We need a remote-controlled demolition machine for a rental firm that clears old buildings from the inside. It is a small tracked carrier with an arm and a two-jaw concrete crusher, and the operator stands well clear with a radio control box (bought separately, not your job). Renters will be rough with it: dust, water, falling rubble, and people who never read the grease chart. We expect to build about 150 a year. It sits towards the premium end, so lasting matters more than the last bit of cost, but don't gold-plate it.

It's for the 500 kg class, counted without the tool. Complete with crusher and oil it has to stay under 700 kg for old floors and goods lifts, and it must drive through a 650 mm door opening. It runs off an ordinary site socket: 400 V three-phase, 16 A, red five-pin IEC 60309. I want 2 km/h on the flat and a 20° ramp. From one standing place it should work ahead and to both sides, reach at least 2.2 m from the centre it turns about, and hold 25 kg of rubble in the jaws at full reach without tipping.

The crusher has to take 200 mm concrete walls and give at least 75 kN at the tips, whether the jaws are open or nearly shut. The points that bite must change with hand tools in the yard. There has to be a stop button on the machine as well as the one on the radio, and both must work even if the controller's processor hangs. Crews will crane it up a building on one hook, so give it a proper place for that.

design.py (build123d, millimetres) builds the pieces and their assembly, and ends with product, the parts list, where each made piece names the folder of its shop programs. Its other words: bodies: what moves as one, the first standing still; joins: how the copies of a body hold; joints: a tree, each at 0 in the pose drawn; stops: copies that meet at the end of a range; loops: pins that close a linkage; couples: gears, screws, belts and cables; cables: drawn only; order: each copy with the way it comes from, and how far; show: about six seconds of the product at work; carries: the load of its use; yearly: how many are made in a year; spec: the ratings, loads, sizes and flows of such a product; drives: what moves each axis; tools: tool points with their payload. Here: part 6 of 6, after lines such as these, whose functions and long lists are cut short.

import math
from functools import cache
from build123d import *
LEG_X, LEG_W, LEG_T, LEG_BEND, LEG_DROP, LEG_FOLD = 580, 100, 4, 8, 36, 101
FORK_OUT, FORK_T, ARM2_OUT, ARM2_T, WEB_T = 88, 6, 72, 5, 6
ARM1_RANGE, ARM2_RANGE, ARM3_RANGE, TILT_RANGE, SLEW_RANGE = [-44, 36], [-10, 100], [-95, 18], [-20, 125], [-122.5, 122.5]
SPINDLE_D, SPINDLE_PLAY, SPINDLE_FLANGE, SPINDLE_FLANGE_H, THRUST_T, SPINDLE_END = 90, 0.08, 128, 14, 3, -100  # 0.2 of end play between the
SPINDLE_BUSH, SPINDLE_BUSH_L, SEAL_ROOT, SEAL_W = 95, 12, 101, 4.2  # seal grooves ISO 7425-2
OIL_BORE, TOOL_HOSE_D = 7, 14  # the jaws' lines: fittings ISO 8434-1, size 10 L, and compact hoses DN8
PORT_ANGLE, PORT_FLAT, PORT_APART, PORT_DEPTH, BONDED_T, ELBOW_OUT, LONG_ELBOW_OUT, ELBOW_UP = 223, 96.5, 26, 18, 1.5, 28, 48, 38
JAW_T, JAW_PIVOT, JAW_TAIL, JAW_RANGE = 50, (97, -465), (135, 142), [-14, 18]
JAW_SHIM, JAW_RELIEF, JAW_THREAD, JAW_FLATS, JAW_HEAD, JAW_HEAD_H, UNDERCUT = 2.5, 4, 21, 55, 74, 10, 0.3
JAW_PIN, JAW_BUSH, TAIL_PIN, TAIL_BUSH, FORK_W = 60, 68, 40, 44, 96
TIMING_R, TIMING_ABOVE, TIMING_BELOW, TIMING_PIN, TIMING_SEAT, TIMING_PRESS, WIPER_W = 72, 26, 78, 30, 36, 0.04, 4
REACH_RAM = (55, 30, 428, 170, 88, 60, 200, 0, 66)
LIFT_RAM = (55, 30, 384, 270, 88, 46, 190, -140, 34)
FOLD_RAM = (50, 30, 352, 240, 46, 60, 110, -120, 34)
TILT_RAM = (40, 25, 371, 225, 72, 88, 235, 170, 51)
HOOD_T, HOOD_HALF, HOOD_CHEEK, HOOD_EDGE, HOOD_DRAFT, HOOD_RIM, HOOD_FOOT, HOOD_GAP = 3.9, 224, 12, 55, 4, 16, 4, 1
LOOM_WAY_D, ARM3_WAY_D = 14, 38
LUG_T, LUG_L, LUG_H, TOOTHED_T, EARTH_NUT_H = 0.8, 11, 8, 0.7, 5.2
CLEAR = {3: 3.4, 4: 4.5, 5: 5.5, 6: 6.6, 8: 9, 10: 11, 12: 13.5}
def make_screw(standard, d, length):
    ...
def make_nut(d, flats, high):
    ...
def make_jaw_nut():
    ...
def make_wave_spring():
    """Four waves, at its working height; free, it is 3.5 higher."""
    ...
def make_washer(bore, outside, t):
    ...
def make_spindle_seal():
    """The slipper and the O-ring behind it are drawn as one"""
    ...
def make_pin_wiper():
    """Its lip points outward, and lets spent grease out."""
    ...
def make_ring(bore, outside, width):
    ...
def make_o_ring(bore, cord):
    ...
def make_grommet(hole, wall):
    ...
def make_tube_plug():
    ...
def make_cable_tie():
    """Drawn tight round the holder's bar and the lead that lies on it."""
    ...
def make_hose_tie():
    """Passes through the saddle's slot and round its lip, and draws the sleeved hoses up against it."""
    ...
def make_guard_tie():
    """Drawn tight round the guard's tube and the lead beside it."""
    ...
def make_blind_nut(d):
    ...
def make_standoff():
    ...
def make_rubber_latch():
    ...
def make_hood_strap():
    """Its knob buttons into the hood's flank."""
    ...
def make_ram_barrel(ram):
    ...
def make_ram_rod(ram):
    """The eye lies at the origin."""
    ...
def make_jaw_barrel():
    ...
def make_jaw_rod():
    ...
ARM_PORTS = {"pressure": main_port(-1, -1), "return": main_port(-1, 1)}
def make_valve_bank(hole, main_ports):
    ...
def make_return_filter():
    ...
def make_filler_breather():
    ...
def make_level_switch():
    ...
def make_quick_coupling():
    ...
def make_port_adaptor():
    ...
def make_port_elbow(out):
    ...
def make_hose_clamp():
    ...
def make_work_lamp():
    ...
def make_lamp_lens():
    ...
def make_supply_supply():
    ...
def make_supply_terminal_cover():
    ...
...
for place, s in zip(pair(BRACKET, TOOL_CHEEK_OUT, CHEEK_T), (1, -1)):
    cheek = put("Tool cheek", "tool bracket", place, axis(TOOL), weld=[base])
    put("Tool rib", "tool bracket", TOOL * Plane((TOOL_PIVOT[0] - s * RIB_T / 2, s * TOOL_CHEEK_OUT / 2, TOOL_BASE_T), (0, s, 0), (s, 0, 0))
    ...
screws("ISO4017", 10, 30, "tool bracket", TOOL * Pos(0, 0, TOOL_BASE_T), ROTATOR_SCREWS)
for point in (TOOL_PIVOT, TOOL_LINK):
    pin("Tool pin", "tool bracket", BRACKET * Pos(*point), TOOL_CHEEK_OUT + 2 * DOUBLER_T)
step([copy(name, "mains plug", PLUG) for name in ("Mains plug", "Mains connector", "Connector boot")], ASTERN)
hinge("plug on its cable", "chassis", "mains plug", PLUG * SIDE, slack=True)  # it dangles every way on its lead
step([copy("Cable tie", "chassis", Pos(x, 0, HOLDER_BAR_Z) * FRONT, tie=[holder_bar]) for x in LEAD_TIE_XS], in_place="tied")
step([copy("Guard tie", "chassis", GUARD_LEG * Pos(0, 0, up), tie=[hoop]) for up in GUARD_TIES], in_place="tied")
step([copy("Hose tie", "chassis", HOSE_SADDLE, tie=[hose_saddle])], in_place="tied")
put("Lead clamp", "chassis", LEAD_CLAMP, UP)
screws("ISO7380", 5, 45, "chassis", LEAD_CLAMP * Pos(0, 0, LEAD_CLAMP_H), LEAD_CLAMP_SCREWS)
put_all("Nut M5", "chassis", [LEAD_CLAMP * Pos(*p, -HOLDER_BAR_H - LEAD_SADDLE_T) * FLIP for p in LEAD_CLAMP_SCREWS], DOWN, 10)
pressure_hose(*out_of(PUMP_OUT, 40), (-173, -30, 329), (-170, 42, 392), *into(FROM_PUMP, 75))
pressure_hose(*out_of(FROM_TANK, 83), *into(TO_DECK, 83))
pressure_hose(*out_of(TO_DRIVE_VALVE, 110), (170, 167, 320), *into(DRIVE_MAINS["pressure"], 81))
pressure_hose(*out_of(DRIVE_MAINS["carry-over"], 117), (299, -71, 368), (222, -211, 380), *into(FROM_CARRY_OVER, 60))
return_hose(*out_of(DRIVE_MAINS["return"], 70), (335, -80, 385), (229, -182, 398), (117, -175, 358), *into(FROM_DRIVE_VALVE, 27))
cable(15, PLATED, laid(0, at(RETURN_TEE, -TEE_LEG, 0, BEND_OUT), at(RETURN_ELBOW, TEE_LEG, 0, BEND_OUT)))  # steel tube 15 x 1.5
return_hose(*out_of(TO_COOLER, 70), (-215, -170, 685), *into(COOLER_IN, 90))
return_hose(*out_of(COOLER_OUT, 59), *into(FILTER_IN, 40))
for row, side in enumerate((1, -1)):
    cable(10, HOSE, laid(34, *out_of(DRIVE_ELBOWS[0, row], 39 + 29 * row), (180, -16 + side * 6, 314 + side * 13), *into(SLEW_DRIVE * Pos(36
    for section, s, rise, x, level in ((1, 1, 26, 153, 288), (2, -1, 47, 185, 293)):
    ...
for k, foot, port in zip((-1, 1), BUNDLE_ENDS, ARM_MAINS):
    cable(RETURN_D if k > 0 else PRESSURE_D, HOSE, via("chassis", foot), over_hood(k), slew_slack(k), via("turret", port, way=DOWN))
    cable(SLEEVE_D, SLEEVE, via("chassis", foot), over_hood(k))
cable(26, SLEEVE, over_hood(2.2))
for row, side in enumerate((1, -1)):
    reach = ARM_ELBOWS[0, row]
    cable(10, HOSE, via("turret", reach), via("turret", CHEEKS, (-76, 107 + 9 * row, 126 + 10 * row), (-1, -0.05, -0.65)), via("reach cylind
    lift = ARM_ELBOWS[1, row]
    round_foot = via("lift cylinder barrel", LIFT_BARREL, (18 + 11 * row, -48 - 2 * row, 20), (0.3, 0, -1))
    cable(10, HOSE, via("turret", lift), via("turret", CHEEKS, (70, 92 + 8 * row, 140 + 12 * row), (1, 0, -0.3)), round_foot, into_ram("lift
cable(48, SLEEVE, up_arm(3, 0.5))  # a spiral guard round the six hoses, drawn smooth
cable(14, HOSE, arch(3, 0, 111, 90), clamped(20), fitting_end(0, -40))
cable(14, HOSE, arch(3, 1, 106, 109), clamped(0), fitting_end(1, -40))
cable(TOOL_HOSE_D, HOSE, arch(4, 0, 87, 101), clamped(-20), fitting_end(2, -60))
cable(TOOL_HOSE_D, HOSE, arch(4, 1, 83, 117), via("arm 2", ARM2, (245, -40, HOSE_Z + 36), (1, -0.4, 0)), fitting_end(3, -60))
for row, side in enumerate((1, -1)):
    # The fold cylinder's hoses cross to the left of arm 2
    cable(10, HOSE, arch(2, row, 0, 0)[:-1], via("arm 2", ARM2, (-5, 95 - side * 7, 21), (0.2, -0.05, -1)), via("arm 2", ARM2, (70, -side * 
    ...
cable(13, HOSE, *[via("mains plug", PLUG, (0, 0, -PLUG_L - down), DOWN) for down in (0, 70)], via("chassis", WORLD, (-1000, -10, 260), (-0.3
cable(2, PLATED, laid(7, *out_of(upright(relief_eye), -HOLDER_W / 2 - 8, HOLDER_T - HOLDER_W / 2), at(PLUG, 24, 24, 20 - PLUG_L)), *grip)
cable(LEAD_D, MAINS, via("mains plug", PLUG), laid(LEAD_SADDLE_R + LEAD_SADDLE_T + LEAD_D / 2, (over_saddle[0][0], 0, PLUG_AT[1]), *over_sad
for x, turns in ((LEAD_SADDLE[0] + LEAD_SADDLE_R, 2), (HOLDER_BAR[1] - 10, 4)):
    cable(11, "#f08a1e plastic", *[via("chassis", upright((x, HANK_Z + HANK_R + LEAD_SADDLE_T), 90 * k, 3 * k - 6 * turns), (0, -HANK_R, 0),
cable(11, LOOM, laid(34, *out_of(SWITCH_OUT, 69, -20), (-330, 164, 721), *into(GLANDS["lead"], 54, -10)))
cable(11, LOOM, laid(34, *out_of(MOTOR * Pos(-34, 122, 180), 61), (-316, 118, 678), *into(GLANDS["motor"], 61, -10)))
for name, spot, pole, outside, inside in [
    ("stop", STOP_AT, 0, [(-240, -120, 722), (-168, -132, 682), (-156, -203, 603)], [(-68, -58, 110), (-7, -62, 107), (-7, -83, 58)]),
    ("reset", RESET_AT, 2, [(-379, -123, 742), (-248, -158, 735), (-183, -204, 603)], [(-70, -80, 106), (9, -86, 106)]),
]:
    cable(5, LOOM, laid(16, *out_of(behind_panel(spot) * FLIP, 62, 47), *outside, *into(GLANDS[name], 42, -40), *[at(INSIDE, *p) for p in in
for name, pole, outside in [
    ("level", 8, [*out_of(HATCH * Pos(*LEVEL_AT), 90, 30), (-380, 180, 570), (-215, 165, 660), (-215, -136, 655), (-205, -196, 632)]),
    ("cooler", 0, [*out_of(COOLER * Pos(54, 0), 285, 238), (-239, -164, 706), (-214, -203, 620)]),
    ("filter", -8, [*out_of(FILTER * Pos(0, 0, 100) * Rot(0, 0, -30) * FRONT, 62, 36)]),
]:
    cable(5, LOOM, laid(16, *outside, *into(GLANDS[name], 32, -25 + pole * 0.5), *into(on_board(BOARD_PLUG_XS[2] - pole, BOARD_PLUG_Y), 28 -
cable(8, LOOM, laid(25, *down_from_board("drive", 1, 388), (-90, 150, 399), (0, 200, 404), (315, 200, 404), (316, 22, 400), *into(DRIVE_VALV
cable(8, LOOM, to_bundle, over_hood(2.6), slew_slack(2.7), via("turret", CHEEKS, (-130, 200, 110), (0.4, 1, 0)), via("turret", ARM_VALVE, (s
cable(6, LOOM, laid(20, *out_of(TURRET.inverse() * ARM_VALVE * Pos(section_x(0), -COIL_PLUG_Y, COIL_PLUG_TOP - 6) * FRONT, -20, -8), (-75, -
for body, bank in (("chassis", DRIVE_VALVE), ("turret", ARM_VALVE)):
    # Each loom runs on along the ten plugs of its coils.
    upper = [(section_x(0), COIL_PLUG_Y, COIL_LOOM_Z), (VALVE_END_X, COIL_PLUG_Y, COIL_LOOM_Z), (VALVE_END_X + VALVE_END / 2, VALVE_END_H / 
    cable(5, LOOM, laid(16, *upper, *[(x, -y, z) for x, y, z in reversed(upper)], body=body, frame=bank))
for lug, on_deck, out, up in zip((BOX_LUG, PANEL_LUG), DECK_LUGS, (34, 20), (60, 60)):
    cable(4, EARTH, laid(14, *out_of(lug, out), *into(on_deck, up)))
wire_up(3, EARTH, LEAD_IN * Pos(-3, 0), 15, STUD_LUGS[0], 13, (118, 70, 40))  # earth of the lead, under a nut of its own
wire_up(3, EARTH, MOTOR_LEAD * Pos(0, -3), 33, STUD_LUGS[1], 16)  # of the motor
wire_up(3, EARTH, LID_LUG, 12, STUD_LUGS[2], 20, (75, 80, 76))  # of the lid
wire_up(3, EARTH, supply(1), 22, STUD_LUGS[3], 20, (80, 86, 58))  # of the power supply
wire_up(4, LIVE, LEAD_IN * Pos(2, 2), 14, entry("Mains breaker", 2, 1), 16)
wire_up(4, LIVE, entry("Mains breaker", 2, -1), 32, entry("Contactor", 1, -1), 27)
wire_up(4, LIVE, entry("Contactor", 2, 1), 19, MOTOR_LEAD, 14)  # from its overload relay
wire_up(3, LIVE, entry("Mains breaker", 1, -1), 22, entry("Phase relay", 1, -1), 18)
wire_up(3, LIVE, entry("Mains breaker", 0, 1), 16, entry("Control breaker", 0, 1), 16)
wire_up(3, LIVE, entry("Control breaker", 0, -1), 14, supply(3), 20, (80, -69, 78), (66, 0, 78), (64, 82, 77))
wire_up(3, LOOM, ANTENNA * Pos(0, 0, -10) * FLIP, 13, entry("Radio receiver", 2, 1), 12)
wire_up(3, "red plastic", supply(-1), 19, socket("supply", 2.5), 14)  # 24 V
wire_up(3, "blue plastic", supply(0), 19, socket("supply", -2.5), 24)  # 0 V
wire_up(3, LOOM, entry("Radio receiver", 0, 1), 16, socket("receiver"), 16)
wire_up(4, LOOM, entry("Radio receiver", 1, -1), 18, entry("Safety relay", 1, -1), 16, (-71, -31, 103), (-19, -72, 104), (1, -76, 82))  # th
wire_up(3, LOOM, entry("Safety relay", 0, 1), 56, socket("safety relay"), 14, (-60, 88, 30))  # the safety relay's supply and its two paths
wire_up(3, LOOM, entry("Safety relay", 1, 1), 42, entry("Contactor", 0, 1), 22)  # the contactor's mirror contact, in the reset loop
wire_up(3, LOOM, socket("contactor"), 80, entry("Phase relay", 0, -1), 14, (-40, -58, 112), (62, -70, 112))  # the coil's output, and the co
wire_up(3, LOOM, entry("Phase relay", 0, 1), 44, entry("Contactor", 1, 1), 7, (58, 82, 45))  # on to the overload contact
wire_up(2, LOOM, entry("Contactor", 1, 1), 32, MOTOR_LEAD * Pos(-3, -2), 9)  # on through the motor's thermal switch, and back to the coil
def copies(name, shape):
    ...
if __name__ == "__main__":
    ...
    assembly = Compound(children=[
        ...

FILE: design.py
        *copies("Cap screw M6x16", make_screw("ISO4762", 6, 16)),  # Cap screw M6x16
        *copies("Return filter", make_return_filter()),  # Return filter
        *copies("Cap screw M6x20", make_screw("ISO4762", 6, 20)),  # Cap screw M6x20
        *copies("Filler breather", make_filler_breather()),  # Filler breather
        *copies("Level switch", make_level_switch()),  # Level switch
        *copies("Toothed lock washer", make_toothed_washer()),  # Toothed lock washer
        *copies("Earth lug", make_earth_lug()),  # Earth lug
        *copies("Blind nut M4", make_blind_nut(4)),  # Blind nut M4
        *copies("Power supply", make_supply_supply()),  # Power supply
        *copies("Supply terminal cover", make_supply_terminal_cover()),  # Supply terminal cover
        *copies("Button screw M3x4", make_screw("ISO7380", 3, 4)),  # Button screw M3x4
        *copies("Radio receiver", make_switchgear("Radio receiver")),  # Radio receiver
        *copies("Safety relay", make_switchgear("Safety relay")),  # Safety relay
        *copies("Button screw M4x10", make_screw("ISO7380", 4, 10)),  # Button screw M4x10
        *copies("Mounting rail", make_mounting_rail()),  # Mounting rail
        *copies("Button screw M4x8", make_screw("ISO7380", 4, 8)),  # Button screw M4x8
        *copies("Mains breaker", make_switchgear("Mains breaker")),  # Mains breaker
        *copies("Control breaker", make_switchgear("Control breaker")),  # Control breaker
        *copies("Contactor", make_switchgear("Contactor")),  # Contactor
        *copies("Phase relay", make_switchgear("Phase relay")),  # Phase relay
        *copies("Standoff", make_standoff()),  # Standoff
        *copies("Button screw M3x6", make_screw("ISO7380", 3, 6)),  # Button screw M3x6
        *copies("Button screw M6x20", make_screw("ISO7380", 6, 20)),  # Button screw M6x20
        *copies("Nut M6", make_nut(6, 10, EARTH_NUT_H)),  # Nut M6
        *copies("Cable gland", make_cable_gland(20, 13)),  # Cable gland
        *copies("Small gland", make_cable_gland(16, 10)),  # Small gland
        *copies("Lock nut M16", make_nut(16, 20, 3)),  # Lock nut M16
        *copies("Antenna", make_antenna()),  # Antenna
        *copies("Button screw M6x12", make_screw("ISO7380", 6, 12)),  # Button screw M6x12
        *copies("Stop button", make_stop_button()),  # Stop button
        *copies("Stop button ring", make_ring(22, 29, 6)),  # Stop button ring
        *copies("Stop contacts", make_stop_contacts()),  # Stop contacts
        *copies("Reset button", make_reset_button()),  # Reset button
        *copies("Reset button ring", make_ring(22, 29, 6)),  # Reset button ring
        *copies("Reset contacts", make_stop_contacts()),  # Reset contacts
        *copies("Main switch", make_main_switch()),  # Main switch
        *copies("Main switch knob", make_main_switch_knob()),  # Main switch knob
        *copies("Button screw M4x20", make_screw("ISO7380", 4, 20)),  # Button screw M4x20
        *copies("Nut M8", make_nut(8, 13, 6.8)),  # Nut M8
        *copies("Button screw M6x16", make_screw("ISO7380", 6, 16)),  # Button screw M6x16
        *copies("Tube plug", make_tube_plug()),  # Tube plug
        *copies("Hood sleeve", make_washer(6.2, 7.8, HOOD_T)),  # Hood sleeve
        *copies("Hex bolt M8x12", make_screw("ISO4017", 8, 12)),  # Hex bolt M8x12
        *copies("Button screw M8x40", make_screw("ISO7380", 8, 40)),  # Button screw M8x40
        *copies("Rubber latch", make_rubber_latch()),  # Rubber latch
        *copies("Button screw M5x16", make_screw("ISO7380", 5, 16)),  # Button screw M5x16
        *copies("Nut M5", make_nut(5, 8, 4.7)),  # Nut M5
        *copies("Hood strap", make_hood_strap()),  # Hood strap
        *copies("Button screw M5x12", make_screw("ISO7380", 5, 12)),  # Button screw M5x12
        *copies("Cap screw M10x30", make_screw("ISO4762", 10, 30)),  # Cap screw M10x30
        *copies("Arm valve bank", make_valve_bank(CLEAR[8], ARM_PORTS)),  # Arm valve bank
        *copies("Work lamp", make_work_lamp()),  # Work lamp
        *copies("Lamp lens", make_lamp_lens()),  # Lamp lens
        *copies("Cap screw M8x12", make_screw("ISO4762", 8, 12)),  # Cap screw M8x12
        *copies("Quick coupling", make_quick_coupling()),  # Quick coupling
        *copies("Hose clamp", make_hose_clamp()),  # Hose clamp
        *copies("Button screw M5x10", make_screw("ISO7380", 5, 10)),  # Button screw M5x10
        *copies("Reach cylinder barrel", make_ram_barrel(REACH_RAM)),  # Reach cylinder barrel
        *copies("Reach cylinder rod", make_ram_rod(REACH_RAM)),  # Reach cylinder rod
        *copies("Lift cylinder barrel", make_ram_barrel(LIFT_RAM)),  # Lift cylinder barrel
        *copies("Lift cylinder rod", make_ram_rod(LIFT_RAM)),  # Lift cylinder rod
        *copies("Arm grommet", make_grommet(ARM3_WAY_D, FORK_T)),  # Arm grommet
        *copies("Fold cylinder barrel", make_ram_barrel(FOLD_RAM)),  # Fold cylinder barrel
        *copies("Fold cylinder rod", make_ram_rod(FOLD_RAM)),  # Fold cylinder rod
        *copies("Tilt cylinder barrel", make_ram_barrel(TILT_RAM)),  # Tilt cylinder barrel
        *copies("Tilt cylinder rod", make_ram_rod(TILT_RAM)),  # Tilt cylinder rod
        *copies("Spindle seal", make_spindle_seal()),  # Spindle seal
        *copies("Spindle bush", make_ring(SPINDLE_D, SPINDLE_BUSH, SPINDLE_BUSH_L)),  # Spindle bush
        *copies("Wave spring", make_wave_spring()),  # Wave spring
        *copies("Port seal", make_o_ring(15, 2)),  # Port seal
        *copies("Bonded seal", make_washer(14.7, 22, BONDED_T)),  # Bonded seal
        *copies("Cap screw M10x45", make_screw("ISO4762", 10, 45)),  # Cap screw M10x45
        *copies("Port adaptor", make_port_adaptor()),  # Port adaptor
        *copies("Port elbow", make_port_elbow(ELBOW_OUT)),  # Port elbow
        *copies("Long elbow", make_port_elbow(LONG_ELBOW_OUT)),  # Long elbow
        *copies("Jaw bush", make_ring(JAW_PIN, JAW_BUSH, JAW_T)),  # Jaw bush
        *copies("Tail bush", make_ring(TAIL_PIN, TAIL_BUSH, JAW_T)),  # Tail bush
        *copies("Timing bush", make_ring(TIMING_PIN, TIMING_SEAT, JAW_T - 2 * WIPER_W)),  # Timing bush
        *copies("Pin wiper", make_pin_wiper()),  # Pin wiper
        *copies("Jaw shim", make_washer(JAW_PIN, 75, JAW_SHIM)),  # Jaw shim
        *copies("Button screw M10x70", make_screw("ISO7380", 10, 70)),  # Button screw M10x70
        *copies("Jaw cylinder barrel", make_jaw_barrel()),  # Jaw cylinder barrel
        *copies("Jaw cylinder rod", make_jaw_rod()),  # Jaw cylinder rod
        *copies("Jaw nut", make_jaw_nut()),  # Jaw nut
        *copies("Cap screw M12x60", make_screw("ISO4762", 12, 60)),  # Cap screw M12x60
        *copies("Cap screw M10x50", make_screw("ISO4762", 10, 50)),  # Cap screw M10x50
        *copies("Cap screw M12x35", make_screw("ISO4762", 12, 35)),  # Cap screw M12x35
        *copies("Button screw M5x6", make_screw("ISO7380", 5, 6)),  # Button screw M5x6
        *copies("Cap screw M6x30", make_screw("ISO4762", 6, 30)),  # Cap screw M6x30
        *copies("Cap screw M8x45", make_screw("ISO4762", 8, 45)),  # Cap screw M8x45
        *copies("Button screw M10x30", make_screw("ISO7380", 10, 30)),  # Button screw M10x30
        *copies("Button screw M10x25", make_screw("ISO7380", 10, 25)),  # Button screw M10x25
        *copies("Hex bolt M10x30", make_screw("ISO4017", 10, 30)),  # Hex bolt M10x30
        *copies("Mains plug", make_mains_plug()),  # Mains plug
        *copies("Mains connector", make_mains_connector()),  # Mains connector
        *copies("Connector boot", make_connector_boot()),  # Connector boot
        *copies("Cable tie", make_cable_tie()),  # Cable tie
        *copies("Guard tie", make_guard_tie()),  # Guard tie
        *copies("Hose tie", make_hose_tie()),  # Hose tie
        *copies("Lead clamp", make_lead_clamp()),  # Lead clamp
        *copies("Button screw M5x45", make_screw("ISO7380", 5, 45)),  # Button screw M5x45
    ])

legs = lambda angle: dict.fromkeys(LEGS, angle)
product = {
    "name": "Remote-controlled demolition machine with concrete crusher",
    "yearly": 150,
    "pieces": pieces,
    "bodies": bodies,
    "joins": joins,
    "joints": joints,
    "stops": [{"joint": "slew", "at": end, "between": [slew_lug, post]} for end, post in zip(SLEW_RANGE, slew_posts)] + [{"joint": "arm 2", "at": ARM2_RANGE[1], "between": [arm_stop, arm2_side]}],
    "loops": loops,
    "couples": couples,
    "drives": drives,
    # The crusher under its rotator, 85 kg, is the heaviest tool that the arm takes; with it the machine stands on its legs at 11 degrees in every pose.
    # The payload is rubble in the jaws, on top of that. At full reach to the side, with its oil and hoses, the machine tips over the middles of its pads at 34 kg: the rating is three quarters of that.
    "tools": [{**teeth["right jaw"], "payload_kg": 25}],  # the middle of the tooth's edge, where it bites
    "carries": [{"on": ["Jaw tip-1", "Jaw tip-2"], "newtons": 250}],
    # 400 V, 14 A, three phases: plug - main switch - mains breaker 16 A - contactor with overload relay - motor. The phase relay watches the phases behind the breaker.
    # The jaws' valve section is limited to 110 bar, which keeps a stalled bite within the motor's 5.5 kW. The main relief of 180 bar is for moments only; the overload relay ends a longer stall.
    # Earth: plug - terminal in the main switch - stud in the box - motor, power supply, lid, deck and, from there, rear panel and cable holder.
    # 230 V, 1 A: one phase from the main switch, and neutral - control breaker 2 A - power supply.
    # 24 V, 6.5 A: power supply - valve board, with a fuse 5 A for valves and lamp, and 3 A for all else. 5 V, 0.05 A: the board's regulator, for its processor.
    # The stop button and the receiver lie in series in both channels of the safety relay. One of its paths feeds the valves' switches, the other the contactor's coil.
    # Coil: safety relay - the board's output - phase relay - overload contact 95/96 - the motor's thermal switch - coil - 0 V. Each of them drops the contactor without the processor.
    # With the phases in the wrong order the pump can't start: the phase relay's second contact lights the reset button, and the main switch is turned to its other side.
    # After a stop the safety relay stays off until the contactor has dropped and either the reset button or the receiver's start contact, in parallel, is closed and let go.
    # So the operator restarts from the control box; the processor sees every stop and trip, and waits for that start with the levers at rest.
    # Outputs of the board, each switched on the high side behind its own fuse of 1.5 or 2 A: ten coils of the drive valves (tracks, slew, legs) by the drive loom; ten coils of the arm valves
    # (arms 1 to 3, tilt, jaws) and the lamp by the turret loom; the cooler's fans; the contactor. Each valve's spool is sized for its drive's speed, and limits it.
    # Inputs: oil level and temperature and filter clogging by their own leads, and the contactor's closing contact, which opens when the motor has tripped.
    # No axis has an encoder. The operator's radio control box is left out.
    "cables": cables,
    "order": order,
    "show": [
        {"move": {"slew": 50, "arm 1": 20, "arm 2": 30, "arm 3": -60, "tool tilt": 75, "tool rotation": 90, "right jaw": JAW_RANGE[1]}, "seconds": 1.5},
        {"light": True, "move": {"slew": -30, "arm 1": -25, "arm 2": 50, "arm 3": -20, "tool tilt": 80}, "seconds": 1.5},
        {"move": {"right jaw": JAW_RANGE[0]}, "seconds": 1},
        {"move": {"slew": 0, "arm 1": 25, "arm 2": 15, "arm 3": -70, "tool tilt": 25, "tool rotation": 0, "right jaw": 0}, "seconds": 1.2},
        {"move": {**legs(LEG_FOLD), "left track": -360, "right track": -360}, "seconds": 1.2},
        {"move": {**legs(0), "arm 1": 0, "arm 2": 0, "arm 3": 0, "tool tilt": 0}, "seconds": 1.2},
    ],
    "spec": {
        "grams": 580000,
        "volts": 400,
        "watts": 6000,
        "loads": [{"joint": "right jaw", "newton_metres": 31000}, {"joint": "slew", "newton_metres": 950}, {"in": housing, "bar": 180}],
        "flows": [{"of": "hydraulic oil", "bar": 180, "in": at(elbow, ELBOW_UP - 3, 0, ELBOW_OUT), "out": at(adaptor, 0, 0, 33), "bore": OIL_BORE} for elbow, adaptor in zip(ELBOWS, ADAPTORS)],
    },
}
